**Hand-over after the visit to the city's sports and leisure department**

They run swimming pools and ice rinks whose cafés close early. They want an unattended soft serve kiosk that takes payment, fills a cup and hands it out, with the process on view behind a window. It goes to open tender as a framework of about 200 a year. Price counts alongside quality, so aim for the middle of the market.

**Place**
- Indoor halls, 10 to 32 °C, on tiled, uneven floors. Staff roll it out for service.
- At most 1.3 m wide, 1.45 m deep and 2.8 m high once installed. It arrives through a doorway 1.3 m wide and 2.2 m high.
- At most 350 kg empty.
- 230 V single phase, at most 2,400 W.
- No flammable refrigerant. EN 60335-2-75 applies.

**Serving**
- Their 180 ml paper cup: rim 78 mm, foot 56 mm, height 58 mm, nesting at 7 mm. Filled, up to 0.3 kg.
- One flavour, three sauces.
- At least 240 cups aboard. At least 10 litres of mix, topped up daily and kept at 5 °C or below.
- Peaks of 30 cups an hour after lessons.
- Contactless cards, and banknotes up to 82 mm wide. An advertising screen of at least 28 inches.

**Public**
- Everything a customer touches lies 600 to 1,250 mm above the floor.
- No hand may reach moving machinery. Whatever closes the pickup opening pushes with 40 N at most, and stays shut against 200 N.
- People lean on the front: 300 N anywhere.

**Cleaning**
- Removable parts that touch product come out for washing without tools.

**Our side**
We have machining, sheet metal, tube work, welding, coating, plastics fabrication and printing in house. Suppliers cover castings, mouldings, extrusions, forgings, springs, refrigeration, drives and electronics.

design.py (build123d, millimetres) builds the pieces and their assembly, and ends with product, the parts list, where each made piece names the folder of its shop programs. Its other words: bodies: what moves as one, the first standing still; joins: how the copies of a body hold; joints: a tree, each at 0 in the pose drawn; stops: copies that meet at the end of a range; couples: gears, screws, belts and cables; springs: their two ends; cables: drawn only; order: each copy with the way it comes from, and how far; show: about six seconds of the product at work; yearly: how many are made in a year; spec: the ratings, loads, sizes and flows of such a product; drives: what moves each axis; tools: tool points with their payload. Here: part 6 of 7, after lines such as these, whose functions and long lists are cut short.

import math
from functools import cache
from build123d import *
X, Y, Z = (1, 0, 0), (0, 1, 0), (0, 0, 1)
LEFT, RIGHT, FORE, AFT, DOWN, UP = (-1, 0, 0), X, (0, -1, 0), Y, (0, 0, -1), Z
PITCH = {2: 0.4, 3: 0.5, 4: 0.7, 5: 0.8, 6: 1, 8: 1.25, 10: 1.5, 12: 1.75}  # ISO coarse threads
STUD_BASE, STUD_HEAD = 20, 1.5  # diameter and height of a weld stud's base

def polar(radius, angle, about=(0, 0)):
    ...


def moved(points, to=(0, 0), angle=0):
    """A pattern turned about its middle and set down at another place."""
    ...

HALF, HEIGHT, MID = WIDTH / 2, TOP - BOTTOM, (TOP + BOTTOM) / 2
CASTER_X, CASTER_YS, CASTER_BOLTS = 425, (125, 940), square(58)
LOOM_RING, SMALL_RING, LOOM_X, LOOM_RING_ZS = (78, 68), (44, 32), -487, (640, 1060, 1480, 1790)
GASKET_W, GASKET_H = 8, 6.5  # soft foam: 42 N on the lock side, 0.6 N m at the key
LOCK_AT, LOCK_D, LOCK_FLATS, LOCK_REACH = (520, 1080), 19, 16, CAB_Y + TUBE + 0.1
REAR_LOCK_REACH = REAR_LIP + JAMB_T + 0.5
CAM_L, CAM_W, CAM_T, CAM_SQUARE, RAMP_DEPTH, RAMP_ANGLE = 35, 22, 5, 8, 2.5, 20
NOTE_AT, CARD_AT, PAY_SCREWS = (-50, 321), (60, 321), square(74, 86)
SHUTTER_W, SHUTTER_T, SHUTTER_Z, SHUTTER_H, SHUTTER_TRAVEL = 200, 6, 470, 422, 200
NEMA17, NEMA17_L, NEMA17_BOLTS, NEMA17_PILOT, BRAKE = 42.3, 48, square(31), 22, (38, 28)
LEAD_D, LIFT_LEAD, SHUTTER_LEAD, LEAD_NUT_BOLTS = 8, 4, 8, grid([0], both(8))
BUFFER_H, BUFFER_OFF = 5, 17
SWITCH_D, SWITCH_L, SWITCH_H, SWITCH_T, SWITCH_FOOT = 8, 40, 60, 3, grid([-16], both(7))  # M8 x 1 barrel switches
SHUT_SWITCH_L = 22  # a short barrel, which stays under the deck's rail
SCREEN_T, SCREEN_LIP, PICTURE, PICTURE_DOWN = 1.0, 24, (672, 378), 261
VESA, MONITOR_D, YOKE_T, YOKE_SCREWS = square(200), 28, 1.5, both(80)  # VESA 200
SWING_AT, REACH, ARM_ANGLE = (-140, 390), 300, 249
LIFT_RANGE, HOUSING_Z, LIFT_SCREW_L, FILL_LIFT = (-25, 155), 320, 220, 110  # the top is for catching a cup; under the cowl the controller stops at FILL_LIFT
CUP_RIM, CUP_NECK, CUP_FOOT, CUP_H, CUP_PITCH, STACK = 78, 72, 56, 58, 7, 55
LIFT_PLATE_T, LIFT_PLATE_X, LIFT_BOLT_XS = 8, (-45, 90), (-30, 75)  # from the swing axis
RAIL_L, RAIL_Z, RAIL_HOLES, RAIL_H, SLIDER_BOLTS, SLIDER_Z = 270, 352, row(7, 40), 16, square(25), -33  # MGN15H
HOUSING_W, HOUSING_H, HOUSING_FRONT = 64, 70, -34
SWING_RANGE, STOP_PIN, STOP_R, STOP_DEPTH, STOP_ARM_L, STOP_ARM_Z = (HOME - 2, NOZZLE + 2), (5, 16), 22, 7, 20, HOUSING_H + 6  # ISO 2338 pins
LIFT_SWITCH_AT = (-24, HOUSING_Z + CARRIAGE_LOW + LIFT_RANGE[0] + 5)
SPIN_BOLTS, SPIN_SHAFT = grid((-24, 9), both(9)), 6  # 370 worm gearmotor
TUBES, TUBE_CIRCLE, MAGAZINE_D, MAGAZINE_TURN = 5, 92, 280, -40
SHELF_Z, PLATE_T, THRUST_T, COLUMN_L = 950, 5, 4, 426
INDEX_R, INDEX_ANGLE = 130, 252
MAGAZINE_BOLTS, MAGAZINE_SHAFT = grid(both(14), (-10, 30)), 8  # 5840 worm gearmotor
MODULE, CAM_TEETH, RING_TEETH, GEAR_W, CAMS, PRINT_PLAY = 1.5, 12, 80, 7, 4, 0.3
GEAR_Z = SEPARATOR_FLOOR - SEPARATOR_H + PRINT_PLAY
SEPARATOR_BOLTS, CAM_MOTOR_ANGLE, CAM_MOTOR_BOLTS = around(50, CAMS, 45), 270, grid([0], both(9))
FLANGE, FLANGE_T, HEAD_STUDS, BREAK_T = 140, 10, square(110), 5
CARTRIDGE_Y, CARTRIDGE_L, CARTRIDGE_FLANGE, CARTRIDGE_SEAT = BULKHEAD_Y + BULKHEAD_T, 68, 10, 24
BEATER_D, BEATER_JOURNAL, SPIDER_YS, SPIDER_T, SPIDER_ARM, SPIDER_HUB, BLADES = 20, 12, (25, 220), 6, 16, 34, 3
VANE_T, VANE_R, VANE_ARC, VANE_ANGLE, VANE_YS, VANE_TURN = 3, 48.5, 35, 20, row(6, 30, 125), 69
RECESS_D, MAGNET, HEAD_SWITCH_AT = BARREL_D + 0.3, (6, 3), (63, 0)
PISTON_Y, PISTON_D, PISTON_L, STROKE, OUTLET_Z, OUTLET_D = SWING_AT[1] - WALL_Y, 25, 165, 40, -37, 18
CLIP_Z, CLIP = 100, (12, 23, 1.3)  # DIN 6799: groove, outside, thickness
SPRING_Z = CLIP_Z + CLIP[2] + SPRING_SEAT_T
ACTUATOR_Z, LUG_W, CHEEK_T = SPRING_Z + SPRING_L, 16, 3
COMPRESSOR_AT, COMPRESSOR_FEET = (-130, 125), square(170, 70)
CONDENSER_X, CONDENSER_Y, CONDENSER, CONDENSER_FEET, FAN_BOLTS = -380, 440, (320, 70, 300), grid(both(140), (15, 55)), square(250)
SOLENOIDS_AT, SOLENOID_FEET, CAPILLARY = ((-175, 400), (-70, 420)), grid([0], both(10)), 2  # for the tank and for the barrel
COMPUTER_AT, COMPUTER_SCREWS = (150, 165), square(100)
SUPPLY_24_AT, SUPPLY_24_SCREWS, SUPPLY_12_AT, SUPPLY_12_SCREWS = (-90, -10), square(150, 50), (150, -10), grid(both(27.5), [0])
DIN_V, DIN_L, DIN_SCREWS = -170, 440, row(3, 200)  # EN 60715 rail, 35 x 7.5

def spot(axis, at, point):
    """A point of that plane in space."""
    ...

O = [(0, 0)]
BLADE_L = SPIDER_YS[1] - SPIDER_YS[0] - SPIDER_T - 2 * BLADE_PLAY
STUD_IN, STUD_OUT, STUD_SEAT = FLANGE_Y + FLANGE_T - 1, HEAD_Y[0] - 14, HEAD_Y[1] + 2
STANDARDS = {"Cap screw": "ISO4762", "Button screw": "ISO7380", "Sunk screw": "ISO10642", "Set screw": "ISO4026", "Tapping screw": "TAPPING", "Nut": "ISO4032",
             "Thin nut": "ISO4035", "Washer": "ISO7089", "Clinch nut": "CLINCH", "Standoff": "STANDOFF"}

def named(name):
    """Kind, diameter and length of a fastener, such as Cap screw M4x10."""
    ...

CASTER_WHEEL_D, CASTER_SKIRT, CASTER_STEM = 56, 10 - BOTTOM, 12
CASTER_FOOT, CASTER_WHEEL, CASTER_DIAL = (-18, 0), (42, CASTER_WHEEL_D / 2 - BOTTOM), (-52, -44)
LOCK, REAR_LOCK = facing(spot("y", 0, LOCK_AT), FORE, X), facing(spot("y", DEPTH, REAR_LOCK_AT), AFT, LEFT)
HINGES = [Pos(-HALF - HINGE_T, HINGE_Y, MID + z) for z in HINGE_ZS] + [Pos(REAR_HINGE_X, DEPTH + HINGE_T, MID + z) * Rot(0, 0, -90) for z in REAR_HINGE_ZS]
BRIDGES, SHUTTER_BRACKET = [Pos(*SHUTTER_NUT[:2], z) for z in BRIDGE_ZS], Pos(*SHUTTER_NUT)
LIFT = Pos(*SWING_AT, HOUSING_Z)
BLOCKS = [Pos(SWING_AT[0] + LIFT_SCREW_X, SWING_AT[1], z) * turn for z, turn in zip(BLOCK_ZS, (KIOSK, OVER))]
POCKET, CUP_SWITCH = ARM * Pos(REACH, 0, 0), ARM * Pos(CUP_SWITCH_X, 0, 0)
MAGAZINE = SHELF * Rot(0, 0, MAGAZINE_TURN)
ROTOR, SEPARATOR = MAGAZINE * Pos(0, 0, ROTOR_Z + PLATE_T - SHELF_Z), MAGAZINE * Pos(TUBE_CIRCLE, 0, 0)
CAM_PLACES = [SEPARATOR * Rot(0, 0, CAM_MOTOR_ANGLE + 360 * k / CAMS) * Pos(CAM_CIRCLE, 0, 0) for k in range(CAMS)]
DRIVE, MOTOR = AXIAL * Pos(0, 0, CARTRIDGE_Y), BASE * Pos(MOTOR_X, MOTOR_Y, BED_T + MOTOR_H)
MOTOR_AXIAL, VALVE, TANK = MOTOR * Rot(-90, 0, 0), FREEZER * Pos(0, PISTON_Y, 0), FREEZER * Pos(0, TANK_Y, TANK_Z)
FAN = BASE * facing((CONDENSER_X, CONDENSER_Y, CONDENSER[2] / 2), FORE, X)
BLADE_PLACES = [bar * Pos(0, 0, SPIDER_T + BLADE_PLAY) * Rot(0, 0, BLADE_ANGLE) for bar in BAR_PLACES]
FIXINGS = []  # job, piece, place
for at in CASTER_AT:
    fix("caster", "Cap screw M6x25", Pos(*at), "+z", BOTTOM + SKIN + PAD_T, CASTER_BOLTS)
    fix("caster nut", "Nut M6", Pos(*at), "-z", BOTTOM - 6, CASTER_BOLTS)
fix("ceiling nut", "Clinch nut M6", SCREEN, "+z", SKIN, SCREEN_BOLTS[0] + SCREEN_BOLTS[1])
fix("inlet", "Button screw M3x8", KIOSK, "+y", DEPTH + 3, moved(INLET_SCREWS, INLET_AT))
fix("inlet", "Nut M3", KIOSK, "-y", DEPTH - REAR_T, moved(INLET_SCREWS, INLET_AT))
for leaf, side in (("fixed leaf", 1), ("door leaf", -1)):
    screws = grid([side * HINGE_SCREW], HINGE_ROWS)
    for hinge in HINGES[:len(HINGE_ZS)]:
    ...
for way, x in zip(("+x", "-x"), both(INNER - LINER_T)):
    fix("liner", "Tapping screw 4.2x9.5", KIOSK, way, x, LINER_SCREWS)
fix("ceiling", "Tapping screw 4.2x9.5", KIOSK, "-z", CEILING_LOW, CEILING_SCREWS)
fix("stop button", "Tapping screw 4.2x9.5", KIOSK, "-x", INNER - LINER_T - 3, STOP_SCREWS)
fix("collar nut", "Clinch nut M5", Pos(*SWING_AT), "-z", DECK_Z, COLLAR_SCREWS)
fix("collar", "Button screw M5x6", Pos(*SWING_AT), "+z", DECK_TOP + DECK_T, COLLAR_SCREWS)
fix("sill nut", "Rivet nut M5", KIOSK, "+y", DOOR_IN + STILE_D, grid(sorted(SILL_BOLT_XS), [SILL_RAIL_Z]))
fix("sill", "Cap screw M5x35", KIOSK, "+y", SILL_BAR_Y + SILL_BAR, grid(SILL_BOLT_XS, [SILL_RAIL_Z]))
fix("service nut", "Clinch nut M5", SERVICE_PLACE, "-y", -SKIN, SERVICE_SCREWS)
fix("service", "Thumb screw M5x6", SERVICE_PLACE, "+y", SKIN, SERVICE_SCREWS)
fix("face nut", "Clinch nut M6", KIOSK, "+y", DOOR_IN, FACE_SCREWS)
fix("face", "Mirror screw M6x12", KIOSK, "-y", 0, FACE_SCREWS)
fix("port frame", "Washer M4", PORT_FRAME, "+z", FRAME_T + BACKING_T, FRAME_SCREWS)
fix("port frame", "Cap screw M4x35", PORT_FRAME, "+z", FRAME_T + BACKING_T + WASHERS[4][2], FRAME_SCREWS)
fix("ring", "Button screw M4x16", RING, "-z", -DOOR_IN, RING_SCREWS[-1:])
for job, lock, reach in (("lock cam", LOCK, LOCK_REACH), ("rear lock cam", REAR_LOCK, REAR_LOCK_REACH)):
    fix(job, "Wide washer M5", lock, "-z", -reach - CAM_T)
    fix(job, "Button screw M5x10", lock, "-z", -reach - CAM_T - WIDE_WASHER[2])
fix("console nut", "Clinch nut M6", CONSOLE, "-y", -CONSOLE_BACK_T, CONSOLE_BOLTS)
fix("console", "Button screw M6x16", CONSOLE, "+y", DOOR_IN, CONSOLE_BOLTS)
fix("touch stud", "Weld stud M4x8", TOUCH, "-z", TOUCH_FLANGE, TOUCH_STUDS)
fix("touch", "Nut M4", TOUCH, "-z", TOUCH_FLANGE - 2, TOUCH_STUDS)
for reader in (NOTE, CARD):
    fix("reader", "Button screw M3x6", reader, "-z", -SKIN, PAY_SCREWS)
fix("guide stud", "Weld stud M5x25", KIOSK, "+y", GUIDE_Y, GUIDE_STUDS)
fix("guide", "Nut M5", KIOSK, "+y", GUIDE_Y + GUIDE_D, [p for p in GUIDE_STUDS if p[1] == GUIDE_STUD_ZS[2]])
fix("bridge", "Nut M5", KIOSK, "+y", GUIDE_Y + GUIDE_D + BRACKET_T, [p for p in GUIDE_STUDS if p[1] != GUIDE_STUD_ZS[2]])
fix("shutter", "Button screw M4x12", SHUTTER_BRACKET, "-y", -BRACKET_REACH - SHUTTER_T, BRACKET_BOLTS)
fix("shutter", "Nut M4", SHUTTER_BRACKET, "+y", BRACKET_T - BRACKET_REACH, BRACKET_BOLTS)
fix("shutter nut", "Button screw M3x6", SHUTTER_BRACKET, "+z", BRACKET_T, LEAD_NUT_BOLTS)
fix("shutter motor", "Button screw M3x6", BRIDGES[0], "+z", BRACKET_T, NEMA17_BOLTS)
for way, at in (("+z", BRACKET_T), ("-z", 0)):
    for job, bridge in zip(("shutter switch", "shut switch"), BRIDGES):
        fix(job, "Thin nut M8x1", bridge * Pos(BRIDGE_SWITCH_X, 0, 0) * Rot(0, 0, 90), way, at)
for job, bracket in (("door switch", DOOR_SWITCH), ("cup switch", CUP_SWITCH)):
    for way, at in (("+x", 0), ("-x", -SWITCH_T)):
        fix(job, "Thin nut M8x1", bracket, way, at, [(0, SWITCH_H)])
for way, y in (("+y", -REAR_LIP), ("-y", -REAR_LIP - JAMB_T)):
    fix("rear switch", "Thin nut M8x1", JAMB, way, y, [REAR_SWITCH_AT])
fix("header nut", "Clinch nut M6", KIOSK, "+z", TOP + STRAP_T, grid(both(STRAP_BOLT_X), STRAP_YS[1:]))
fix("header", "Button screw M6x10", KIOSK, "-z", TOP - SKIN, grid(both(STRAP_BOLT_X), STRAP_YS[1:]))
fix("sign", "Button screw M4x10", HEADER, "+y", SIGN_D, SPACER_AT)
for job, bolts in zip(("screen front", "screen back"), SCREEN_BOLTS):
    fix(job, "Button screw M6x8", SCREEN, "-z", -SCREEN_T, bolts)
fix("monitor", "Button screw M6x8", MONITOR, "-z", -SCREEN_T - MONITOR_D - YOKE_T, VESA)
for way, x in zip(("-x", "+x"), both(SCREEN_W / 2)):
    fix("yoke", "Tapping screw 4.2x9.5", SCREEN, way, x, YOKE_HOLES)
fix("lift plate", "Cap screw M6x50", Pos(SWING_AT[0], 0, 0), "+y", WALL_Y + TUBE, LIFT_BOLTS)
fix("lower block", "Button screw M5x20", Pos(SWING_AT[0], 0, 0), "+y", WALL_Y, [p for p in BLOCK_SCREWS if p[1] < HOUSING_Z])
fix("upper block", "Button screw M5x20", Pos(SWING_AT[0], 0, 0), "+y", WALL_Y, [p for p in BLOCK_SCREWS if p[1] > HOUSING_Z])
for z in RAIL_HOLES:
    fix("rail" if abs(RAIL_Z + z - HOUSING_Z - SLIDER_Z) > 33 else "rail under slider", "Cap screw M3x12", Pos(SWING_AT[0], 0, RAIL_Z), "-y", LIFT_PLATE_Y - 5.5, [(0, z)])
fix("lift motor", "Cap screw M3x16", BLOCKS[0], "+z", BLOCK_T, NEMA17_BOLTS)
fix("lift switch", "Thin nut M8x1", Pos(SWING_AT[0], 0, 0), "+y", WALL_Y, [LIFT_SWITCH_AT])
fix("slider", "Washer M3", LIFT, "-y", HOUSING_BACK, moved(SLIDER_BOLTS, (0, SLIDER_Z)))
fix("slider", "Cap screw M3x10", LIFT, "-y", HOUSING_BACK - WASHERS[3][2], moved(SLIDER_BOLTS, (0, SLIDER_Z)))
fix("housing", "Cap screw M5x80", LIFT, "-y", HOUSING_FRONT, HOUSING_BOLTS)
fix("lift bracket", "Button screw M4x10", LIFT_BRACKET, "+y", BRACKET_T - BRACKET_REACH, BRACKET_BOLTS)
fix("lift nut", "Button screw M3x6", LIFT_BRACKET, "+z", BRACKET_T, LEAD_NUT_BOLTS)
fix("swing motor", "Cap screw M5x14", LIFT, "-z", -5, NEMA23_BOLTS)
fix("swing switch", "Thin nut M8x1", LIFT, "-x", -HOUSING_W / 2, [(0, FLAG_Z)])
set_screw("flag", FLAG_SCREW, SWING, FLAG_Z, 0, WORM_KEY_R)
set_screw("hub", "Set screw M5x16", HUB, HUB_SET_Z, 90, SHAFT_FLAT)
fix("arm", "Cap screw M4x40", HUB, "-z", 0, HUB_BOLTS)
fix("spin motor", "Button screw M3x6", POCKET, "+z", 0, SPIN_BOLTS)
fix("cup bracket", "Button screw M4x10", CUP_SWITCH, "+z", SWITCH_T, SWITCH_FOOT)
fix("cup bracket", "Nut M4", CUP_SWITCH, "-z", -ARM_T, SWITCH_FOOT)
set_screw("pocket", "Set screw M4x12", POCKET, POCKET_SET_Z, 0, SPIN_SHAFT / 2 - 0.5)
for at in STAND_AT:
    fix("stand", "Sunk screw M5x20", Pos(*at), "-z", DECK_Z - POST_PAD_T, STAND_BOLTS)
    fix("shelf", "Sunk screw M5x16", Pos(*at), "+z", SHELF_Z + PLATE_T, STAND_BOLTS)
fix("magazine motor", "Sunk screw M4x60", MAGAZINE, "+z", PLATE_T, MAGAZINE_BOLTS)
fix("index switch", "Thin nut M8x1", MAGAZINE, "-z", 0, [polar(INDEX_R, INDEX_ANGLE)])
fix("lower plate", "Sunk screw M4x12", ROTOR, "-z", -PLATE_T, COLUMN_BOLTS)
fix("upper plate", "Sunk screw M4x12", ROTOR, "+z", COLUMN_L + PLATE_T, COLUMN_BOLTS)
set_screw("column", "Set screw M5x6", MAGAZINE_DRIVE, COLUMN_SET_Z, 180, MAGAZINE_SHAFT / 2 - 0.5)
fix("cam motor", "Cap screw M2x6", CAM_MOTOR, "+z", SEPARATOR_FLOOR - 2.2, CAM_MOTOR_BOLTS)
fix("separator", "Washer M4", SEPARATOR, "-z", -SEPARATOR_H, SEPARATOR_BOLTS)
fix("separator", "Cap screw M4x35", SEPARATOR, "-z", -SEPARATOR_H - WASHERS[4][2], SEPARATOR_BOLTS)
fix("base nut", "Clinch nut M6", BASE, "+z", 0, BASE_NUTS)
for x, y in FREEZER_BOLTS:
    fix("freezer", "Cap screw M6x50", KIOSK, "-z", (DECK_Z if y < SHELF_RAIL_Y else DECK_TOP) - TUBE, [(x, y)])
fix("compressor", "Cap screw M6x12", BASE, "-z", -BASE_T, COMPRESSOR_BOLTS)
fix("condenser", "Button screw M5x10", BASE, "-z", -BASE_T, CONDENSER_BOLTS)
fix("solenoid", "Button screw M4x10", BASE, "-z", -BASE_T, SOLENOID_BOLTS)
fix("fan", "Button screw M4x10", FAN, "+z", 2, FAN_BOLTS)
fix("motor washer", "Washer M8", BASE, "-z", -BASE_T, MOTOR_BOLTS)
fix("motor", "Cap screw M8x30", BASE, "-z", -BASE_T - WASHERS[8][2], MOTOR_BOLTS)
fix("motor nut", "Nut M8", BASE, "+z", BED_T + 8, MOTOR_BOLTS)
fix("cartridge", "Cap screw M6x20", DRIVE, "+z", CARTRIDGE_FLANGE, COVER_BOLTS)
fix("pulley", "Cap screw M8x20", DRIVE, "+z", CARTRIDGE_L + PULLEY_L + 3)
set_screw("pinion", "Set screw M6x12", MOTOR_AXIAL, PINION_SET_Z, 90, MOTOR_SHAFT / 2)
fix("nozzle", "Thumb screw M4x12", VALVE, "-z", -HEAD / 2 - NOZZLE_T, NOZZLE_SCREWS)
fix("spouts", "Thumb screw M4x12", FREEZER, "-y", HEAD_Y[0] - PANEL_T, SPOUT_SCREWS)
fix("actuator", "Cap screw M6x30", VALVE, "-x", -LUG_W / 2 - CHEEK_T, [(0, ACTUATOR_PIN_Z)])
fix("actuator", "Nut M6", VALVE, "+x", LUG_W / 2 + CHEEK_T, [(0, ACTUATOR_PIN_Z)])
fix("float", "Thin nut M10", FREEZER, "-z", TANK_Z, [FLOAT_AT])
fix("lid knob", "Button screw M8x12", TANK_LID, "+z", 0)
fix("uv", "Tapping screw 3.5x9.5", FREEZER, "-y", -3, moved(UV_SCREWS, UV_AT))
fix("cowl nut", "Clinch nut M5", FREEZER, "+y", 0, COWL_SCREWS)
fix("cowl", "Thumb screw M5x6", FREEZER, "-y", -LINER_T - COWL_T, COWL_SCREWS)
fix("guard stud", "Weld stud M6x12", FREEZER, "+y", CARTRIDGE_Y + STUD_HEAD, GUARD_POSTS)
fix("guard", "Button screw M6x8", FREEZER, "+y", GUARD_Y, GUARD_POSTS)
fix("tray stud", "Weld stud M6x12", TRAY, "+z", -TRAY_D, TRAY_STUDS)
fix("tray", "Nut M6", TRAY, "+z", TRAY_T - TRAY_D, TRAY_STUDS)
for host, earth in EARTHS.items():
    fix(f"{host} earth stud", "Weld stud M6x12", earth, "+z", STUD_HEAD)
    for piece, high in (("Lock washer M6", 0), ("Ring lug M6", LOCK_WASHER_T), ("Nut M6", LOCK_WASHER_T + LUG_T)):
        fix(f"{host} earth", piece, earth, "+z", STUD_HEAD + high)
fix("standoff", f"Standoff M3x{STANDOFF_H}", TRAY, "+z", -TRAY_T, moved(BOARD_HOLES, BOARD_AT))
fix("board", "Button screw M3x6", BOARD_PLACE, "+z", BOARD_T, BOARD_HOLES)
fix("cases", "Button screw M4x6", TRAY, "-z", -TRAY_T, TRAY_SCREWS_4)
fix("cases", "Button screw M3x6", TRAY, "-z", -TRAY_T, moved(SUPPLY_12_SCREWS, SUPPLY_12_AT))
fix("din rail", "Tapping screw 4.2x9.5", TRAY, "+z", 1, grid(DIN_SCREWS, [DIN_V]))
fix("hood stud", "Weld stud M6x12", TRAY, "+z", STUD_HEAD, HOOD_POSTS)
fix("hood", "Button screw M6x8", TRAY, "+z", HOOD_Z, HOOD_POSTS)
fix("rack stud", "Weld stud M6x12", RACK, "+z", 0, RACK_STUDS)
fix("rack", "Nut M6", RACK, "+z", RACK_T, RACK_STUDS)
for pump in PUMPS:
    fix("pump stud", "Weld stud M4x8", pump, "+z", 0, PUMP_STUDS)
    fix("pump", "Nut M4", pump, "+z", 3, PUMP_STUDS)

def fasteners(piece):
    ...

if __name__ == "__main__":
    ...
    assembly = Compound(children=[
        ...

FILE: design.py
        *fasteners("Set screw M5x6"),  # Set screw M5x6
        *fasteners("Set screw M5x10"),  # Set screw M5x10
        *fasteners("Set screw M5x16"),  # Set screw M5x16
        *fasteners("Set screw M6x12"),  # Set screw M6x12
        *fasteners("Standoff M3x12"),  # Standoff M3x12
        *fasteners("Sunk screw M4x12"),  # Sunk screw M4x12
        *fasteners("Sunk screw M4x60"),  # Sunk screw M4x60
        *fasteners("Sunk screw M5x12"),  # Sunk screw M5x12
        *fasteners("Sunk screw M5x16"),  # Sunk screw M5x16
        *fasteners("Sunk screw M5x20"),  # Sunk screw M5x20
        *fasteners("Tapping screw 3.5x9.5"),  # Tapping screw 3.5x9.5
        *fasteners("Tapping screw 4.2x9.5"),  # Tapping screw 4.2x9.5
        *fasteners("Thin nut M8x1"),  # Thin nut M8x1
        *fasteners("Thin nut M10"),  # Thin nut M10
        *fasteners("Thumb screw M4x12"),  # Thumb screw M4x12
        *fasteners("Thumb screw M5x6"),  # Thumb screw M5x6
        *fasteners("Washer M3"),  # Washer M3
        *fasteners("Washer M4"),  # Washer M4
        *fasteners("Washer M8"),  # Washer M8
        *fasteners("Weld stud M4x8"),  # Weld stud M4x8
        *fasteners("Weld stud M5x25"),  # Weld stud M5x25
        *fasteners("Weld stud M6x12"),  # Weld stud M6x12
        *fasteners("Wide washer M5"),  # Wide washer M5
    ])


# ---------------------------------------------------------------- the product
ORANGE, YELLOW, WHITE = "#ee8a2c paint", "#f2bd14 paint", "white paint"
STEEL, FRAME, STAINLESS, TURNED_STAINLESS = "steel DC01", "mild steel S235", "stainless steel 304", "stainless steel 303"
ALUMINIUM, ACETAL = "aluminium 6061-T6", "acetal (POM)"

MADE = [  # material, finish, pieces
    (FRAME, ORANGE, "Post, Hinge post, Cross rail, Drilled rail, Rail sleeve, Side rail, Runner, Bearer, Caster pad, Post pad, Hinge stile, Lock stile, Sill rail, Window bar, Hinge pad"),
    (FRAME, "zinc steel", "Lock cam"),
    (STEEL, ORANGE, "Floor, Roof, Hinge side, Lock side, Rear wall, Rear jamb, Rear door, Door panel, Hinge rim, Lock rim, End rim, Lock plate"),
    (STEEL, YELLOW, "Console shell, Console cheek, Console back, Header side, Header top, Header rear, Header strap, Sign back, Sign band, Sign arch"),
    (STEEL, WHITE, "Liner, Ceiling, Reveal, Screen bezel, Screen back, Screen cheek, Service cover"),
    (STEEL, "zinc steel", "Shutter bridge, Nut bracket"),
    ("galvanised steel DX51D", "zinc steel", "Screen yoke, Tray, Tray hood"),
    (STAINLESS, "stainless steel", "Deck, Deck collar, Switch bracket, Arm, Cup tube, Freezer base, Freezer front, Bulkhead, Tank deck, Actuator cheek, Barrel, Barrel flange, Baffle, Jacket, "
     "Jacket ring, Union, Barrel cover, Beater shaft, Spider, Spout bracket, Spout, Tank neck, Tank bottom, Tank shell, Tank lid, Feed tube, Cowl, Cowl top, Swing shaft, Belt guard, "
     "Motor bed, Blade bar, Pusher vane, Collar plate, Drip tray, Sauce rack, Valve spring, Drive spacer, Swing spacer"),
    (TURNED_STAINLESS, "stainless steel", "Head stud, Drive shaft"),
    (ALUMINIUM, "aluminium", "Lift plate, Lift block, Carriage, Swing housing, Swing collar, Arm hub, Column, Bearing cartridge, Beater pulley, Guard post, Steady block"),
    (ALUMINIUM, WHITE, "Hub cap"),
    (ALUMINIUM, "black anodised aluminium", "Magazine shelf, Magazine plate, Magazine lid"),
    ("aluminium 6063-T6", WHITE, "Stand post, Sill bar"),
    ("steel C45", "blackened steel", "Motor pulley"),
    ("copper", "copper", "Tank coil, Suction pipe, Discharge pipe, Union plug"),
    (ACETAL, "white plastic", "Shutter guide, Cup pocket, Scraper blade, Beater bush, Piston, Nozzle, Auger, Thermal break, Spring seat"),
    (ACETAL, "black plastic", "Tube collar"),
    ("PA12", "black plastic", "Separator base, Separator lid"),
    ("PA12", "white plastic", "Ring gear, Separator cam, Leading cam"),
    ("acrylic", "clear", "Sign spacer, Port frame, Port backing"),
    ("acrylic", "white plastic", "Port ring"),
    ("acrylic", "#f2bd14 plastic", "Sign face"),
    ("acrylic", "#35496b plastic", "Cowl pane"),
    ("PC", "clear", "Door face, Shutter"),
    ("copolyester", "clear", "Head"),
    ("silicone", "white rubber", "Head gasket"),
    ("FR4", "green plastic", "Controller board"),
]


def threads(axis, points, d, start, end, male=False, pitch=None):
    return [{"male": male, "d": d, "pitch": pitch or PITCH[d], "from": spot(axis, start, p), "to": spot(axis, end, p)} for p in points]


def unit(name, material, finish, grams, *tapped, **more):
    return {"bought": name, "material": material, "finish": finish, "grams": grams, **({"threads": sum(tapped, [])} if tapped else {}), **more}


CASTER, HINGE = "levelling caster, 250 kg, plate 73 x 73", "zinc butt hinge 60 x 60, countersunk"
CAM_LOCK, REAR_CAM_LOCK = "cam lock 19, long barrel", "cam lock 19, short barrel"
LIFT_DRIVE, SHUTTER_DRIVE = (f"NEMA 17 stepper 24 V 1.5 A 0.45 N m with power-off brake 0.5 N m, lead screw Tr8x{lead} x {length} and nut"
                             for lead, length in ((LIFT_LEAD, LIFT_SCREW_L), (SHUTTER_LEAD, SHUTTER_TRAVEL + 30)))
SWING_MOTOR, BALL_RAIL = "NEMA 17 stepper 24 V 1.5 A 0.45 N m with self-locking worm gearbox 1:40, backlash 0.3 deg, hollow shaft with key", f"MGN15H ball rail {RAIL_L} with slider"
SPIN_MOTOR, MAGAZINE_MOTOR = "DC motor 370 with worm gear, 24 V 6 W, 1:150, 40 rpm", "DC motor 5840 with worm gear, 24 V 15 W, 1:670, 5 rpm"
CAM_MOTOR_NAME, THRUST = "DC motor 22 mm with planetary gear and Hall encoder, 24 V 1.4 W, 1:231, 40 rpm", "needle thrust bearing AXK 2035 with washers"
ACTUATOR, BEATER_MOTOR = "ball screw linear actuator 24 V 20 W, 300 N, stroke 40, runs back under 25 N, with end switches", "induction motor IEC 80, 230 V 1100 W, 1400 rpm, with capacitor and thermal cut-out"
FAN_NAME, SWITCH_THREAD = "axial fan 250 with shaded-pole motor and guard, 230 V 45 W", threads("z", O, SWITCH_D, 0, -SWITCH_L, True, 1)
BOUGHT = {
    "Caster plate": unit(CASTER, "steel", "zinc steel", 280), "Caster body": unit(CASTER, "aluminium", "#dfe6d5 paint", 480, threads("z", [CASTER_FOOT], CASTER_STEM, CASTER_DIAL[1], -18)),
    "Caster wheel": unit(CASTER, "PA6", "black plastic", 65), "Caster foot": unit(CASTER, "PA6", "black plastic", 140, threads("z", [CASTER_FOOT], CASTER_STEM, CASTER_DIAL[0], -20, True)),
    "Caster dial": unit(CASTER, "PA6", "#b5401c plastic", 20, threads("z", [CASTER_FOOT], CASTER_STEM, *CASTER_DIAL)),
    "Dust filter": unit("framed mesh filter 620 x 300", "PVC", "black plastic", 120),
    "Mains inlet": unit("IEC C20 inlet with mains filter, 250 V 16 A", "PA6", "black plastic", 110),
    "Door gasket": unit(f"self-adhesive soft open-cell PU foam strip {GASKET_W} x {GASKET_H}, 3 kPa", "foam", "black rubber", 4),
    "Fixed leaf": unit(HINGE, "zinc", "black paint", 80), "Door leaf": unit(HINGE, "zinc", "black paint", 70),
    **{f"{name} body": unit(lock, "zinc", "chrome", 190, threads("z", O, LOCK_D, 0, 0.1 - reach, True, 1)) for name, lock, reach in (("Lock", CAM_LOCK, LOCK_REACH), ("Rear lock", REAR_CAM_LOCK, REAR_LOCK_REACH))},
    **{f"{name} plug": unit(lock, "brass", "chrome", 70, threads("z", O, 5, 0.2 - reach - CAM_T, 8 - reach)) for name, lock, reach in (("Lock", CAM_LOCK, LOCK_REACH), ("Rear lock", REAR_CAM_LOCK, REAR_LOCK_REACH))},
    "Lock nut": unit("lock barrel nut M19x1", "steel", "zinc steel", 6, threads("z", O, LOCK_D, 0, 4, pitch=1)),
    "Ring lamp": unit("LED ring 224, 24 V 5 W", "FR4", "white plastic", 30), "Light bar": unit("self-adhesive LED bar 400, 24 V 5 W", "aluminium", "#bfe0ff plastic", 45),
    "Grommet": unit("rubber grommet 22 x 16", "rubber", "black rubber", 2), "Small grommet": unit("rubber grommet 10 x 6", "rubber", "black rubber", 0.5),
    "Loom ring": unit("self-adhesive cable ring 78 x 68, with gate", "PA6", "grey plastic", 14), "Small loom ring": unit("self-adhesive cable ring 44 x 32, with gate", "PA6", "grey plastic", 7),
    "Buffer": {"bought": f"FOOT 10x{BUFFER_H}"},
    "Door stop": unit("self-adhesive rubber door stop 25 x 35", "rubber", "black rubber", 17),
    **{f"{name} motor": unit(drive, "steel", "black paint", 540, threads("z", NEMA17_BOLTS, 3, 0, -6)) for name, drive in (("Lift", LIFT_DRIVE), ("Shutter", SHUTTER_DRIVE))},
    **{f"{name} screw": unit(drive, "stainless steel", "stainless steel", 90) for name, drive in (("Lift", LIFT_DRIVE), ("Shutter", SHUTTER_DRIVE))},
    **{f"{name} nut": unit(drive, "brass", "brass", 12, threads("z", LEAD_NUT_BOLTS, 3, 0, -3.5)) for name, drive in (("Lift", LIFT_DRIVE), ("Shutter", SHUTTER_DRIVE))},
    "Touch screen": unit("open-frame touch screen 10.1 in, 12 V 6 W", "glass", "#20242a plastic", 650),
    "Note reader": unit("note acceptor for notes to 82 wide, 12 V 10 W", "ABS", "black plastic", 600, threads("z", PAY_SCREWS, 3, 0, 5.2)),
    "Cash box": unit("lockable stacker cassette for 400 notes, clip on", "ABS", "black plastic", 420),
    "Card reader": unit("contactless card terminal, 12 V 5 W", "ABS", "black plastic", 280, threads("z", PAY_SCREWS, 3, 0, 7)),
    "Monitor": unit("open-frame monitor 31.5 in, 12 V 40 W", "glass", "#1c2a30 plastic", 4200, threads("z", VESA, 6, -SCREEN_T - MONITOR_D, 10 - SCREEN_T - MONITOR_D)),
    "Lift rail": unit(BALL_RAIL, "steel", "steel", 280), "Lift slider": unit(BALL_RAIL, "steel", "steel", 92, threads("y", SLIDER_BOLTS, 3, -RAIL_H, 4 - RAIL_H)),
    **{f"{name} bearing {ring}": {"bought": f"BEARING {size}"} for name, size in (("Screw", 608), ("Swing", 6804), ("Drive", 6005)) for ring in ("inner", "outer")},
    "Swing stator": unit(SWING_MOTOR, "aluminium", "black paint", 830), "Swing rotor": unit(SWING_MOTOR, "steel", "steel", 60),
    "Stop pin": {"bought": f"ISO2338 {STOP_PIN[0]}x{STOP_PIN[1]}"}, "Stop finger": {"bought": f"ISO2338 {STOP_PIN[0]}x{STOP_ARM_L}"},
    "Arm plug": unit("keyed 6-way wire-to-wire connector, 3 mm pitch, 5 A", "PA6", "black plastic", 4),
    "Loom plug": unit("two keyed 24-way connectors, 9 A, in a self-adhesive holder", "PA6", "white plastic", 60),
    "Spin motor": unit(SPIN_MOTOR, "zinc", "zinc steel", 160, threads("z", SPIN_BOLTS, 3, 0, -7)), "Spin shaft": unit(SPIN_MOTOR, "steel", "steel", 7),
    "Magazine motor": unit(MAGAZINE_MOTOR, "zinc", "zinc steel", 350, threads("z", MAGAZINE_BOLTS, 4, 0, -9)), "Magazine shaft": unit(MAGAZINE_MOTOR, "steel", "steel", 18),
    "Cam motor": unit(CAM_MOTOR_NAME, "steel", "black paint", 90, threads("z", CAM_MOTOR_BOLTS, 2, 0, -5)), "Cam shaft": unit(CAM_MOTOR_NAME, "steel", "steel", 2),
    "Thrust washer": unit(THRUST, "steel", "steel", 5), "Thrust cage": unit(THRUST, "steel", "steel", 11),
    "Slide bush": unit("PTFE-lined wrapped bush 20 x 23 x 10", "steel", "steel", 7),
    "Cup": unit("paper cup 180 ml", "card", "white paint", 4, prop=True), "Cup stack": unit(f"stack of {STACK} paper cups", "card", "white paint", 4 * STACK, prop=True),
    "Proximity switch": unit("inductive proximity switch M8x1, flush, 2 mm on all metals, 24 V NPN", "brass", "nickel", 15, SWITCH_THREAD),
    "Cup switch": unit("infrared diffuse sensor M8x1, 24 V NPN", "brass", "nickel", 15, SWITCH_THREAD),
    "Shut switch": unit("inductive proximity switch M8x1, short, flush, 2 mm, 24 V NPN 0.2 A", "brass", "nickel", 10, threads("z", O, SWITCH_D, 0, -SHUT_SWITCH_L, True, 1)),
    "Head switch": unit("self-adhesive reed switch, 24 V 0.5 A", "ABS", "white plastic", 14), "Head magnet": {"bought": f"MAGNET {MAGNET[0]}x{MAGNET[1]}"},
    "Door switch": unit("plunger switch M8x1, 3 mm overtravel, 24 V 0.5 A", "brass", "nickel", 15, SWITCH_THREAD),
    "Lid knob": unit("star knob 38 with stud M6x12", "PA6", "black plastic", 18, threads("z", O, 6, 0, -12, True)),
    "Hand nut": unit("star knob 38, blind M8", "PA6", "black plastic", 20, threads("z", O, 8, 0, 18)),
    "Barrel lagging": unit("PU foam half shell 120 x 25", "foam", "grey rubber", 55), "Tank lagging": unit("foam sleeve 273 x 18", "foam", "black rubber", 220),
    "Tank pad": unit("rigid PU foam half disc 260 x 20", "foam", "grey rubber", 25), "Lid lagging": unit("self-adhesive closed-cell foam disc 260 x 20", "foam", "black rubber", 50),
    "Pipe lagging": unit("self-adhesive foam insulating tape, wound three layers thick", "foam", "black rubber", 15),
    "Shaft seal": unit("lip seal 20 x 35 x 7, food grade", "rubber FKM", "black rubber", 6),
    "Valve seal": {"bought": "ORING 20x2.5"}, "Nose seal": {"bought": "ORING 14x2"}, "Auger seal": {"bought": "ORING 15.5x2.5"},  # food-grade silicone
    "Barrel probe": unit("NTC temperature sensor M6, 10k", "stainless steel", "stainless steel", 8, threads("z", O, 6, 0, -6, True)),
    "Float switch": unit("float switch M10 with NTC sensor and seal, 24 V", "stainless steel", "stainless steel", 30, threads("z", O, 10, 0, -12, True)),
    "Key": unit("parallel key DIN 6885 A 6 x 6 x 28", "steel", "steel", 7), "End washer": unit("shaft end washer 8.4 x 32 x 3", "steel", "zinc steel", 18),
    "Beater motor": unit(BEATER_MOTOR, "aluminium", "#3c5a78 paint", 10900), "Beater rotor": unit(BEATER_MOTOR, "steel", "steel", 600),
    "Belt": unit("ribbed belt 10 PJ 1130", "rubber", "black rubber", 100),
    "Actuator case": unit(ACTUATOR, "aluminium", "aluminium", 520), "Actuator rod": unit(ACTUATOR, "stainless steel", "stainless steel", 80),
    "Release pin": unit("ball-lock pin 6 x 25", "stainless steel", "stainless steel", 12),
    "Rod clip": {"bought": f"DIN6799 {CLIP[0]}", "finish": "stainless steel"},
    "Compressor": unit("hermetic compressor for non-flammable R452A, 230 V 650 W, with overload cut-out and rubber mounts", "steel", "black paint", 12000, threads("z", COMPRESSOR_FEET, 6, 0, 13)),
    "Condenser": unit("finned condenser 320 x 300", "copper", "aluminium", 2600, threads("z", CONDENSER_FEET, 5, 0, 12), threads("y", moved(FAN_BOLTS, (0, CONDENSER[2] / 2)), 4, 0, 10)),
    "Fan frame": unit(FAN_NAME, "steel", "black paint", 1300), "Fan rotor": unit(FAN_NAME, "aluminium", "black paint", 250),
    "Air duct": unit("self-adhesive foam duct collar 320 x 290", "foam", "black rubber", 60),
    "Drier": unit("filter drier 19 with two capillary outlets", "copper", "copper", 60),
    "Service valve": unit("Schrader access valve with cap, on a 1/4 in copper tail", "copper", "brass", 25),
    "Pressure switch": unit("high-pressure cut-out 28 bar, 24 V 1 A, on a 1/4 in copper tail", "copper", "brass", 40),
    "Tank regulator": unit("evaporator pressure regulator, set to -2 C, with copper tails", "copper", "brass", 280),
    "Solenoid valve": unit("refrigerant solenoid valve, 24 V 6 W", "brass", "brass", 170, threads("z", SOLENOID_FEET, 4, 0, 9)),
    "Sauce pump": unit("peristaltic pump for hose 8 x 11, 2 ml/s at 1.5 bar, 24 V 10 W", "PP", "#2d62b5 plastic", 300), "Sauce bottle": unit("sauce bottle 0.8 l with cap", "PP", "white plastic", 60),
    "UV lamp": unit("UV-C lamp with holder, 24 V 4 W", "glass", "white plastic", 70), "Freezer display": unit("serial touch LCD 8 in, 24 V 3 W", "glass", "#2c4478 plastic", 260),
    "Drip pan": unit("pan GN 1/6 x 20 with drain", "stainless steel", "stainless steel", 260), "Waste bin": unit("waste bin 11 l", "PP", "grey plastic", 480),
    "Computer": unit("fanless industrial computer with 4G modem, 12 V 15 W", "aluminium", "black paint", 650, threads("z", COMPUTER_SCREWS, 4, 0, 6)),
    "Motion supply": unit("power supply 230 V to 24 V 350 W", "aluminium", "aluminium", 760, threads("z", SUPPLY_24_SCREWS, 4, 0, 6)),
    "Computer supply": unit("power supply 230 V to 12 V 100 W", "aluminium", "aluminium", 340, threads("z", SUPPLY_12_SCREWS, 3, 0, 6)),
    "DIN rail": unit("DIN rail 35 x 7.5", "steel", "zinc steel", 150),
    "Breaker": unit("circuit breaker C16 with 30 mA residual current trip, 230 V, clip on", "PA6", "white plastic", 200),
    "Terminal block": unit("terminal blocks L, N and earth, 230 V 24 A, clip on", "PA6", "grey plastic", 150),
    "Contactor": unit("modular contactor 230 V 25 A, coil 24 V, clip on", "PA6", "white plastic", 220),
    "Current relay": unit("current monitoring relay 230 V, 1 to 10 A, clip on", "PA6", "white plastic", 110),
    "Stop button": unit("emergency stop button in a box, 24 V 6 A", "PA6", "red plastic", 140),
}
MATES = {"Head stud": threads("z", O, 8, 2.5, STUD_IN, True) + threads("z", O, 8, STUD_OUT, STUD_OUT + 18, True), "Barrel flange": threads("z", HEAD_STUDS, 8, 0, FLANGE_T),
         "Magazine shelf": threads("z", [polar(INDEX_R, INDEX_ANGLE + MAGAZINE_TURN)], SWITCH_D, 0, PLATE_T, pitch=1),
         "Lift plate": threads("y", moved([LIFT_SWITCH_AT], (0, -HOUSING_Z)), SWITCH_D, 0, LIFT_PLATE_T, pitch=1)}


def fastener_entry(name):
    kind, d, length = named(name)
    if kind in STANDARDS:
        return {"bought": f"{STANDARDS[kind]} {name.split()[-1]}", "finish": "blackened steel" if name in ("Sunk screw M5x12", "Sunk screw M5x20") else "stainless steel"}
    if kind == "Lock washer":
        return unit(f"serrated lock washer DIN 6798 A {d + 0.4:g}", "steel", "zinc steel", 0.4)
    if kind == "Wide washer":
        return unit(f"wide washer ISO 7093 M{d:g}", "stainless steel", "stainless steel", 1.5)
    if kind == "Rivet nut":
        return unit(f"knurled blind rivet nut M{d:g}, flat head", "steel", "zinc steel", 2, threads("z", O, d, -5, -12))
    if kind == "Ring lug":
        return unit(f"crimped ring lug M{d:g} for the earth wire", "copper", "nickel", 2)
    if kind == "Thumb screw":
        return unit(f"knurled thumb screw M{d:g}x{length:g}, high head", "stainless steel", "stainless steel", 11, threads("z", O, d, 0, -length, True))
    if kind == "Mirror screw":
        return unit(f"mirror screw M{d:g}x{length:g} with dome cap", "stainless steel", "chrome", 8, threads("z", O, d, 0, -length, True))
    return unit(f"weld stud M{d:g}x{length:g} on a base of {STUD_BASE}", "stainless steel", "stainless steel", round(3.7 + 0.006 * d * d * length, 1), threads("z", O, d, 0, length, True))


def many(piece, *numbers):
    return [f"{piece}-{k}" for k in numbers]


def one(pieces):
    return [piece if piece[-1].isdigit() and "-" in piece else piece + "-1" for piece in pieces.split(", ")]


FIXED = [(job, f"{piece}-{sum(other == piece for _, other, _ in FIXINGS[:k + 1])}", place) for k, (job, piece, place) in enumerate(FIXINGS)]


def job(*jobs):
    return [name for doing, name, _ in FIXED if doing in jobs]


def where(place, at=(0, 0, 0)):
    return [round(v, 3) for v in (place * Pos(*at)).position]


def way_of(place, way=Z):
    return [round(v, 6) for v in (place * Pos(*way)).position - place.position]


def put(names, way=None, travel=60, **more):
    return {"put": one(names) if isinstance(names, str) else names, **({"from": list(way), "travel": travel} if way else {}), **more}


def group(name, steps, way=None, travel=60, **more):
    return [{"group": name, "steps": steps}, put(["@" + name], way, travel, **more)]


def drive(*jobs, far=None, then=None):
    """The steps that put in a job's fasteners, each along its own axis; "then" is the rest of their way out."""
    steps = {}
    for doing in jobs:
        for _, name, place in (f for f in FIXED if f[0] == doing):
            kind, d, length = named(name.rpartition("-")[0])
            travel = far or {"Nut": 2.2 * d, "Thin nut": SWITCH_L, "Washer": 4, "Wide washer": 4, "Clinch nut": 4, "Rivet nut": 14, "Lock washer": 14, "Ring lug": 14}.get(kind, length + 2)
            steps.setdefault((doing, kind, travel, tuple(way_of(place))), []).append(name)
    return [put(names, path=[[travel * v for v in way], *then]) if then else put(names, way, travel) for (_, _, travel, way), names in steps.items()]


def joined(how, *rows):
    """Each row: one copy, then the copies that are joined to it."""
    return [[row[0], other, how] for row in map(one, rows) for other in row[1:]]


def hosted(how, host, *jobs):
    return [[host + "-1", name, how] for name in job(*jobs)]


JOINS = [
    # MIG on the tubes, stitch and plug welds on the steel sheet, TIG on stainless
    *joined("weld", "Floor, Caster pad-1, Caster pad-2, Caster pad-3, Caster pad-4, Hinge side, Lock side, Rear wall",
            "Runner-1, Caster pad-1, Caster pad-2, Cross rail-1, Cross rail-2, Drilled rail-1", "Runner-2, Caster pad-3, Caster pad-4, Cross rail-1, Cross rail-2, Drilled rail-1",
            "Hinge post, Cross rail-1, Cross rail-3, Side rail-1, Side rail-2, Hinge side", "Post-1, Cross rail-2, Side rail-1, Side rail-2, Hinge side",
            "Post-2, Cross rail-1, Cross rail-3, Side rail-3, Side rail-4, Lock side", "Post-3, Cross rail-2, Side rail-3, Side rail-4, Lock side, Hinge pad-1, Hinge pad-2, Hinge pad-3",
            "Drilled rail-2, Side rail-1, Side rail-3, Bearer-1, Bearer-2", "Drilled rail-3, Side rail-1, Side rail-3, Bearer-1, Bearer-2",
            "Drilled rail-1, Rail sleeve-1, Rail sleeve-3", "Drilled rail-2, Rail sleeve-2, Rail sleeve-4, Rail sleeve-5, Rail sleeve-7", "Drilled rail-3, Rail sleeve-6, Rail sleeve-8",
            "Collar plate, Deck collar", "Cross rail-3, Switch bracket-1, Post pad-1", "Side rail-1, Post pad-2", "Drilled rail-2, Post pad-3",
            "Cross rail-4, Side rail-2, Side rail-4", "Cross rail-5, Side rail-2, Side rail-4",
            "Roof, Hinge side, Lock side, Rear wall", "Rear wall, Hinge side, Lock side, Rear jamb, Hinge pad-1, Hinge pad-2, Hinge pad-3",
            "Sill rail-1, Door panel, Hinge stile", "Sill rail-2, Door panel, Lock stile", "Window bar, Door panel, Reveal-1, Reveal-2",
            "Door panel, Hinge rim, Lock rim, End rim-1, End rim-2, Reveal-1, Reveal-2, Hinge stile, Lock stile", "Hinge stile, Hinge rim", "Lock stile, Lock rim", "Lock plate, Door panel, Lock stile",
            "Console shell, Console cheek-1, Console cheek-2", "Console back, Console cheek-1, Console cheek-2",
            "Sign back, Header side-1, Header side-2, Header top, Sign band-1, Sign band-2, Sign arch", "Header rear, Header side-1, Header side-2, Header top",
            "Header side-1, Header top, Header strap-1, Header strap-2, Header strap-3", "Header side-2, Header top, Header strap-1, Header strap-2, Header strap-3",
            "Screen bezel, Screen cheek-1, Screen cheek-2", "Screen back, Screen cheek-1, Screen cheek-2",
            "Freezer base, Freezer front, Bulkhead, Motor bed", "Tank deck, Freezer front, Bulkhead", "Drip tray, Freezer front, Bulkhead, Spout-4", "Freezer front, Actuator cheek-1, Actuator cheek-2",
            "Barrel, Barrel flange, Baffle, Jacket ring, Barrel cover", "Jacket, Barrel flange, Jacket ring, Union-1, Union-2",
            "Tank neck, Barrel cover, Tank bottom", "Tank bottom, Tank shell", ", ".join(["Beater shaft, Spider-1, Spider-2", *many("Pusher vane", *range(1, len(VANE_YS) + 1))]),
            "Spider-1, Blade bar-1, Blade bar-2, Blade bar-3", "Spider-2, Blade bar-1, Blade bar-2, Blade bar-3",
            "Spout bracket, Spout-1, Spout-2, Spout-3", "Cowl, Cowl top"),
    *hosted("weld", "Hinge side", "tray stud", "cabinet earth stud"), *hosted("weld", "Tray", "tray earth stud", "hood stud"), *hosted("weld", "Door panel", "guide stud", "door earth stud"),
    *hosted("weld", "Console shell", "touch stud"), *hosted("weld", "Freezer base", "freezer earth stud"), *hosted("weld", "Bulkhead", "guard stud"),
    *hosted("weld", "Lock side", "rack stud"), *hosted("weld", "Sauce rack", "pump stud"), *hosted("weld", "Rear wall", "rear wall earth stud"), *hosted("weld", "Rear door", "rear door earth stud"),
    *joined("solder", "Tank shell, Tank coil", "Suction pipe, Union-2, Compressor, Tank regulator", "Discharge pipe, Compressor, Condenser", "Condenser, Drier, Pressure switch",
            "Compressor, Service valve", "Union-1, Union plug"),
    *hosted("crimp", "Hinge post", "fixed leaf nut"), *hosted("crimp", "Hinge stile", "door leaf nut"), *[[rail, nut, "crimp"] for rail, nut in zip(many("Sill rail", 1, 1, 2, 2), job("sill nut"))],
    *[[plate, nut, "press"] for plate, nut in zip(many("Hinge pad", 1, 1, 2, 2, 3, 3), job("rear fixed leaf nut"))],
    *[[strap, nut, "press"] for strap, nut in zip(many("Header strap", 2, 3, 2, 3), job("header nut"))],
    *hosted("press", "Ceiling", "ceiling nut"), *hosted("press", "Liner", "cowl nut"), *hosted("press", "Door panel", "face nut", "service nut"), *hosted("press", "Console back", "console nut"),
    *hosted("press", "Freezer base", "base nut"), *hosted("press", "Tray", "standoff"), *hosted("press", "Deck", "collar nut"), *hosted("press", "Rear door", "rear door leaf nut"),
    # the swing shaft's seats are j6 and drawn at their nominal size
    *joined("press", "Lift block-2, Screw bearing outer", "Swing housing, Swing bearing outer-1, Swing bearing outer-2, Stop pin-1, Stop pin-2",
            "Swing shaft, Swing bearing inner-1, Swing bearing inner-2, Stop finger", "Bearing cartridge, Drive bearing outer-1, Drive bearing outer-2",
            "Drive shaft, Drive bearing inner-1, Drive bearing inner-2, Key", "Barrel cover, Shaft seal", "Steady block, Slide bush-1, Slide bush-2"),
    # deck and liner are bedded and sealed in food-grade silicone, after the cabinet is coated
    *joined("glue", "Deck, Cross rail-3, Drilled rail-2, Liner", "Liner, Ceiling"),
    *joined("glue", "Head, Head magnet", "Freezer front, Head switch", "Drilled rail-2, Loom plug", "Tank deck, Tank pad-1, Tank pad-2", "Tank lid, Lid lagging", "Suction pipe, Pipe lagging"),
    *joined("glue", "Lift screw, Screw bearing inner", "Condenser, Air duct", "Liner, Loom ring-1, Loom ring-2, Loom ring-3, Loom ring-4", "Deck, Loom ring-5",
            "Door panel, Small loom ring-1, Small loom ring-2, Small loom ring-3, Small loom ring-4", "Drilled rail-2, Small loom ring-5, Small loom ring-6"),
    *joined("glue", "Hinge post, Door gasket-1", "Post-2, Door gasket-2", "Door panel, Door stop-1, Door stop-2", "Port ring, Ring lamp", "Ceiling, Light bar-1", "Screen back, Light bar-2",
            "Sign back, Light bar-3, Light bar-4, Light bar-5", "Shutter bridge-1, Buffer-1", "Shutter bridge-2, Buffer-2", "Lift block-1, Buffer-3", "Lift block-2, Buffer-4",
            "Jacket, Barrel lagging-1, Barrel lagging-2", "Tank deck, Tank lagging", "Cowl, Cowl pane, Freezer display", ", ".join(["Sign face", *many("Sign spacer", *range(1, 7))])),
    *joined("clamp", "DIN rail, Breaker, Terminal block, Contactor-1, Contactor-2, Current relay", "Note reader, Cash box"),
    *joined("snap", "Release pin, Piston, Actuator rod"),
    *joined("press", "Auger, Auger seal"),  # pushed on and pulled off by hand
    *joined("rests", "Cup, Cup pocket", "Dust filter, Floor", "Drip pan, Deck", "Waste bin, Floor", "Tank lid, Tank shell", "Feed tube, Barrel cover", "Arm plug, Swing shaft",
            *[f"Sauce bottle-{k}, Sauce rack" for k in (1, 2, 3)]),
]

# The casters swivel, roll and level, and the door switches' plungers move, within the bought units; they stand with the frame
# The thrust bearing's cage and upper washer are one piece that turns with the magazine
BODIES = {
    "frame": ["Floor-1"],
    "door": one("Door panel, Door face, Hinge rim, Lock rim, End rim-1, End rim-2, Reveal-1, Reveal-2, Hinge stile, Lock stile, Lock body, Lock nut-1, Port ring, Ring lamp, Shutter guide-1, "
                "Shutter guide-2, Shutter bridge-1, Shutter bridge-2, Shutter motor, Buffer-1, Buffer-2, Proximity switch-4, Console shell, Console cheek-1, Console cheek-2, Console back, "
                "Touch screen, Note reader, Card reader, Grommet-7, Small grommet-2, Door stop-1, Door stop-2, Lock plate, "
                "Sill rail-1, Sill rail-2, Sill bar, Window bar, Service cover, Cash box, Port frame, Port backing, Shut switch") + many("Door leaf", 1, 2, 3, 4) + many("Small loom ring", 1, 2, 3, 4)
    + job("door leaf", "door leaf nut", "face nut", "face", "ring", "console nut", "console", "touch stud", "touch", "reader", "guide stud", "guide", "bridge", "shutter motor", "shutter switch",
          "shut switch", "sill nut", "sill", "service nut", "service", "port frame", "door earth stud", "door earth"),
    "lock": one("Lock plug, Lock cam-1") + job("lock cam"),
    "rear door": one("Rear door, Rear lock body, Lock nut-2") + many("Door leaf", 5, 6, 7) + job("rear door leaf", "rear door leaf nut", "rear door earth stud", "rear door earth"),
    "rear lock": one("Rear lock plug, Lock cam-2") + job("rear lock cam"),
    "shutter": one("Shutter, Nut bracket-1, Shutter nut") + job("shutter", "shutter nut"), "shutter screw": one("Shutter screw"),
    "lift screw": one("Lift screw, Screw bearing inner"),
    "carriage": one("Lift slider, Carriage, Swing housing, Swing bearing outer-1, Swing bearing outer-2, Swing stator, Nut bracket-2, Lift nut, Proximity switch-2, Stop pin-1, Stop pin-2")
    + job("slider", "housing", "lift bracket", "lift nut", "swing motor", "swing switch"),
    "arm": one("Swing shaft, Swing rotor, Swing collar, Swing bearing inner-1, Swing bearing inner-2, Arm hub, Arm, Hub cap, Spin motor, Switch bracket-2, Cup switch, Small grommet-1, "
               "Swing spacer, Stop finger, Arm plug")
    + job("flag", "hub", "arm", "spin motor", "cup bracket", "cup switch"),
    "pocket": one("Spin shaft, Cup pocket, Cup") + job("pocket"),
    "magazine": one("Column, Magazine shaft, Thrust cage, Magazine plate-1, Magazine plate-2, Magazine lid, Lid knob-1") + many("Tube collar", *range(1, 2 * TUBES + 1))
    + many("Cup tube", *range(1, TUBES + 1)) + many("Cup stack", *range(1, TUBES)) + job("lower plate", "upper plate", "column"),
    "cam 1": one("Leading cam, Cam shaft"), **{f"cam {k}": many("Separator cam", k - 1) for k in range(2, CAMS + 1)}, "ring gear": one("Ring gear"),
    "piston": one("Piston, Nose seal, Valve seal-2, Actuator rod, Release pin, Rod clip, Spring seat"),

    "beater": one("Drive shaft, Drive bearing inner-1, Drive bearing inner-2, Drive spacer, Key, Beater pulley, End washer, Beater shaft, Spider-1, Spider-2, Auger, Auger seal")
    + many("Blade bar", 1, 2, 3) + many("Pusher vane", *range(1, len(VANE_YS) + 1)) + job("pulley"),
    **{f"blade {k}": many("Scraper blade", k) for k in range(1, BLADES + 1)},
    "beater rotor": one("Beater rotor, Motor pulley") + job("pinion"), "fan": one("Fan rotor"),
}


def joint(name, kind, on, moves, place, axis=Z, **more):
    return {"name": name, "type": kind, "on": on, "moves": moves, "at": where(place), "axis": way_of(place, axis), **more}


JOINTS = [
    joint("lift", "slide", "frame", "carriage", LIFT, range=LIFT_RANGE),
    joint("swing", "hinge", "carriage", "arm", LIFT * Pos(0, 0, HOUSING_H), range=[end - ARM_ANGLE for end in SWING_RANGE]),
    joint("spin", "hinge", "arm", "pocket", POCKET),
    joint("lift screw", "hinge", "frame", "lift screw", BLOCKS[0]),
    joint("magazine", "hinge", "frame", "magazine", MAGAZINE),
    *[joint("separator" if k == 1 else f"cam {k}", "hinge", "frame", f"cam {k}", cam * Pos(0, 0, GEAR_Z)) for k, cam in enumerate(CAM_PLACES, 1)],
    joint("ring gear", "hinge", "frame", "ring gear", SEPARATOR * Pos(0, 0, GEAR_Z)),
    joint("valve", "slide", "frame", "piston", VALVE, range=[0, STROKE]),
    joint("beater", "hinge", "frame", "beater", DRIVE * Pos(0, 0, CARTRIDGE_SEAT)),
    *[joint(f"blade {k}", "hinge", "beater", f"blade {k}", blade * Pos(0, 0, BLADE_L / 2), slack=True, holds_by="load") for k, blade in enumerate(BLADE_PLACES, 1)],
    joint("beater rotor", "hinge", "frame", "beater rotor", MOTOR_AXIAL),
    joint("fan", "hinge", "frame", "fan", FAN * Pos(0, 0, 40)),
    joint("door", "hinge", "frame", "door", HINGES[1], DOWN, range=[0, 180], after={"lock": 90}, holds_by="hand"),
    joint("lock", "hinge", "door", "lock", LOCK, holds_by=one("Lock body, Lock plug")),
    joint("shutter", "slide", "door", "shutter", SHUTTER_BRACKET, DOWN, range=[0, SHUTTER_TRAVEL]),
    joint("shutter screw", "hinge", "door", "shutter screw", BRIDGES[0]),
    joint("rear door", "hinge", "frame", "rear door", HINGES[5], DOWN, range=[0, 180], after={"rear lock": 90}, holds_by="hand"),
    joint("rear lock", "hinge", "rear door", "rear lock", REAR_LOCK, holds_by=one("Rear lock body, Rear lock plug")),
]
STOPS = [{"joint": name, "at": at, "between": one(pair)} for name, at, pair in (
    ("lift", LIFT_RANGE[0], "Nut bracket-2, Buffer-3"), ("lift", LIFT_RANGE[1], "Nut bracket-2, Buffer-4"),
    ("swing", SWING_RANGE[0] - ARM_ANGLE, "Stop finger, Stop pin-1"), ("swing", SWING_RANGE[1] - ARM_ANGLE, "Stop finger, Stop pin-2"),
    ("shutter", 0, "Nut bracket-1, Buffer-2"), ("shutter", SHUTTER_TRAVEL, "Nut bracket-1, Buffer-1"),
    ("valve", 0, "Actuator rod, Actuator case"), ("valve", STROKE, "Actuator rod, Actuator case"),
    ("door", 0, "Door stop-1, Cross rail-3"), ("door", 180, "Door leaf-2, Fixed leaf-2"),
    ("rear door", 0, "Rear door, Rear jamb"), ("rear door", 180, "Door leaf-6, Fixed leaf-6"))]
COUPLES = [
    {"follows": "lift screw", "drive": "lift", "ratio": -360 / LIFT_LEAD, "between": one("Lift screw, Lift nut"), "unit": True},
    {"follows": "shutter screw", "drive": "shutter", "ratio": 360 / SHUTTER_LEAD, "between": one("Shutter screw, Shutter nut"), "unit": True},
    {"follows": "ring gear", "drive": "separator", "ratio": CAM_TEETH / RING_TEETH, "between": one("Ring gear, Leading cam")},
    *[{"follows": f"cam {k}", "drive": "ring gear", "ratio": RING_TEETH / CAM_TEETH, "between": one(f"Separator cam-{k - 1}, Ring gear")} for k in range(2, CAMS + 1)],
    {"follows": "beater rotor", "drive": "beater", "between": one("Motor pulley, Beater pulley"), "belt": "Belt-1"},
]
SPRINGS = [{"copy": "Valve spring-1", "from": ["frame", where(VALVE, (0, 0, ACTUATOR_Z))], "to": ["piston", where(VALVE, (0, 0, SPRING_Z))]}]
# Swing: 0.25 N m at 600 rpm and 0.45 N m at rest, times 40, at an efficiency of 0.4 running and 0.33 starting. The worm locks itself against a hand.
DRIVES = [{"joint": name, "by": one(pair), "rated": rated, "peak": peak, "speed": speed, "brake": name in ("lift", "shutter")} for name, pair, rated, peak, speed in (
    ("lift", "Lift motor, Lift screw", 100, 200, 50), ("swing", "Swing stator, Swing rotor", 4, 6, 90), ("spin", "Spin motor, Spin shaft", 0.4, 1.0, 240),
    ("magazine", "Magazine motor, Magazine shaft", 3, 7, 30), ("separator", "Cam motor, Cam shaft", 0.22, 0.45, 240), ("valve", "Actuator case, Actuator rod", 300, 400, 20),
    ("shutter", "Shutter motor, Shutter screw", 25, 30, 80), ("beater", "Beater motor, Beater rotor", 43, 80, 1400), ("fan", "Fan frame, Fan rotor", 0.1, 0.15, 8000))]

CABINET_STEPS = [
    put("Floor"), put(many("Caster pad", 1, 2, 3, 4), UP), put(many("Runner", 1, 2), UP), put("Cross rail-1, Cross rail-2, Drilled rail-1", UP),
    put("Hinge post, Post-1", LEFT), put("Post-2, Post-3", RIGHT), put("Side rail-1, Side rail-2", LEFT), put("Side rail-3, Side rail-4", RIGHT),
    put("Cross rail-3", FORE), put("Switch bracket-1", FORE), put("Drilled rail-2, Drilled rail-3", UP), put("Bearer-1, Bearer-2", UP), put(many("Post pad", 1, 2, 3), UP),
    put(many("Rail sleeve", 1, 2, 3, 4), FORE), put(many("Rail sleeve", 5, 6, 7, 8), UP),
    put("Cross rail-4, Cross rail-5", UP),
    *group("hinge side", [put("Hinge side"), *drive("tray stud", "cabinet earth stud")], LEFT, 100), *group("lock side", [put("Lock side"), *drive("rack stud")], RIGHT, 100), put("Roof", UP),
    *group("rear wall", [put("Rear wall"), put(many("Hinge pad", 1, 2, 3), FORE), *drive("rear fixed leaf nut", "rear wall earth stud"), put("Rear jamb", FORE)], AFT), *drive("fixed leaf nut"),
    # the welded cabinet is coated here; deck, ceiling and liner come finished
    *group("deck", [put("Deck"), *drive("collar nut")], path=[[0, 0, 5], [0, -500, 0]]),
    *group("ceiling", [put("Ceiling"), *drive("ceiling nut")], path=[[0, 0, -45], [0, -480, 0]]),
    *group("liner", [put("Liner"), *drive("cowl nut")], FORE, 460), *drive("liner", "ceiling"), put("Stop button", LEFT, 20), *drive("stop button"),
    *[put([f"Caster {part}-{k}" for part in ("plate", "body", "wheel", "foot", "dial")], DOWN, 20) for k in range(1, 5)], *drive("caster"),
    *[put(job("caster nut")[k::4], path=[[0, 0, -12], [2 * x, 2 * y, 0]]) for k, (x, y) in enumerate(CASTER_BOLTS)],
    put("Grommet-1", FORE, 10), put("Grommet-2, Grommet-3", path=[[0, 0, 60], [0, 400, 0], [0, 0, -300]]), put("Light bar-1", DOWN, 20), put("Door gasket-1, Door gasket-2", FORE, 20), put("Dust filter", UP, 20),
    put("Mains inlet", AFT, 70), *drive("inlet", "cabinet earth", "rear wall earth"), drive("door switch", far=10)[0], put("Door switch-1", FORE, 50), drive("door switch")[1],
    drive("rear switch", far=10)[0], put("Door switch-2", AFT, 50), drive("rear switch")[1],
    *[put(f"Loom ring-{k}", path=[[0, 20, 0], [200, 0, 0], [0, 0, MID - z], [0, 700, 0]]) for k, z in enumerate(LOOM_RING_ZS, 1)],
    put("Loom plug", path=[[0, 0, -60], [0, -560, 0]]), put("Loom ring-5, Small loom ring-5, Small loom ring-6", path=[[0, 0, -60], [0, -560, 0]]),
]
TRAY_STEPS = [
    put("Tray"), *drive("tray earth stud", "hood stud", "tray earth", "standoff"), put("Computer, Motion supply, Computer supply", RIGHT), *drive("cases"), put("DIN rail", RIGHT), *drive("din rail"),
    *[put(name, FORE, DIN_L + 40) for name in ("Breaker", "Terminal block", "Contactor-1", "Contactor-2", "Current relay")], put("Controller board", RIGHT), *drive("board"),
    put(many("Guard post", 5, 6, 7, 8), RIGHT, 14),
]
RACK_STEPS = [put("Sauce rack"), *drive("pump stud"), put(many("Sauce pump", 1, 2, 3), LEFT, 20), *drive("pump")]
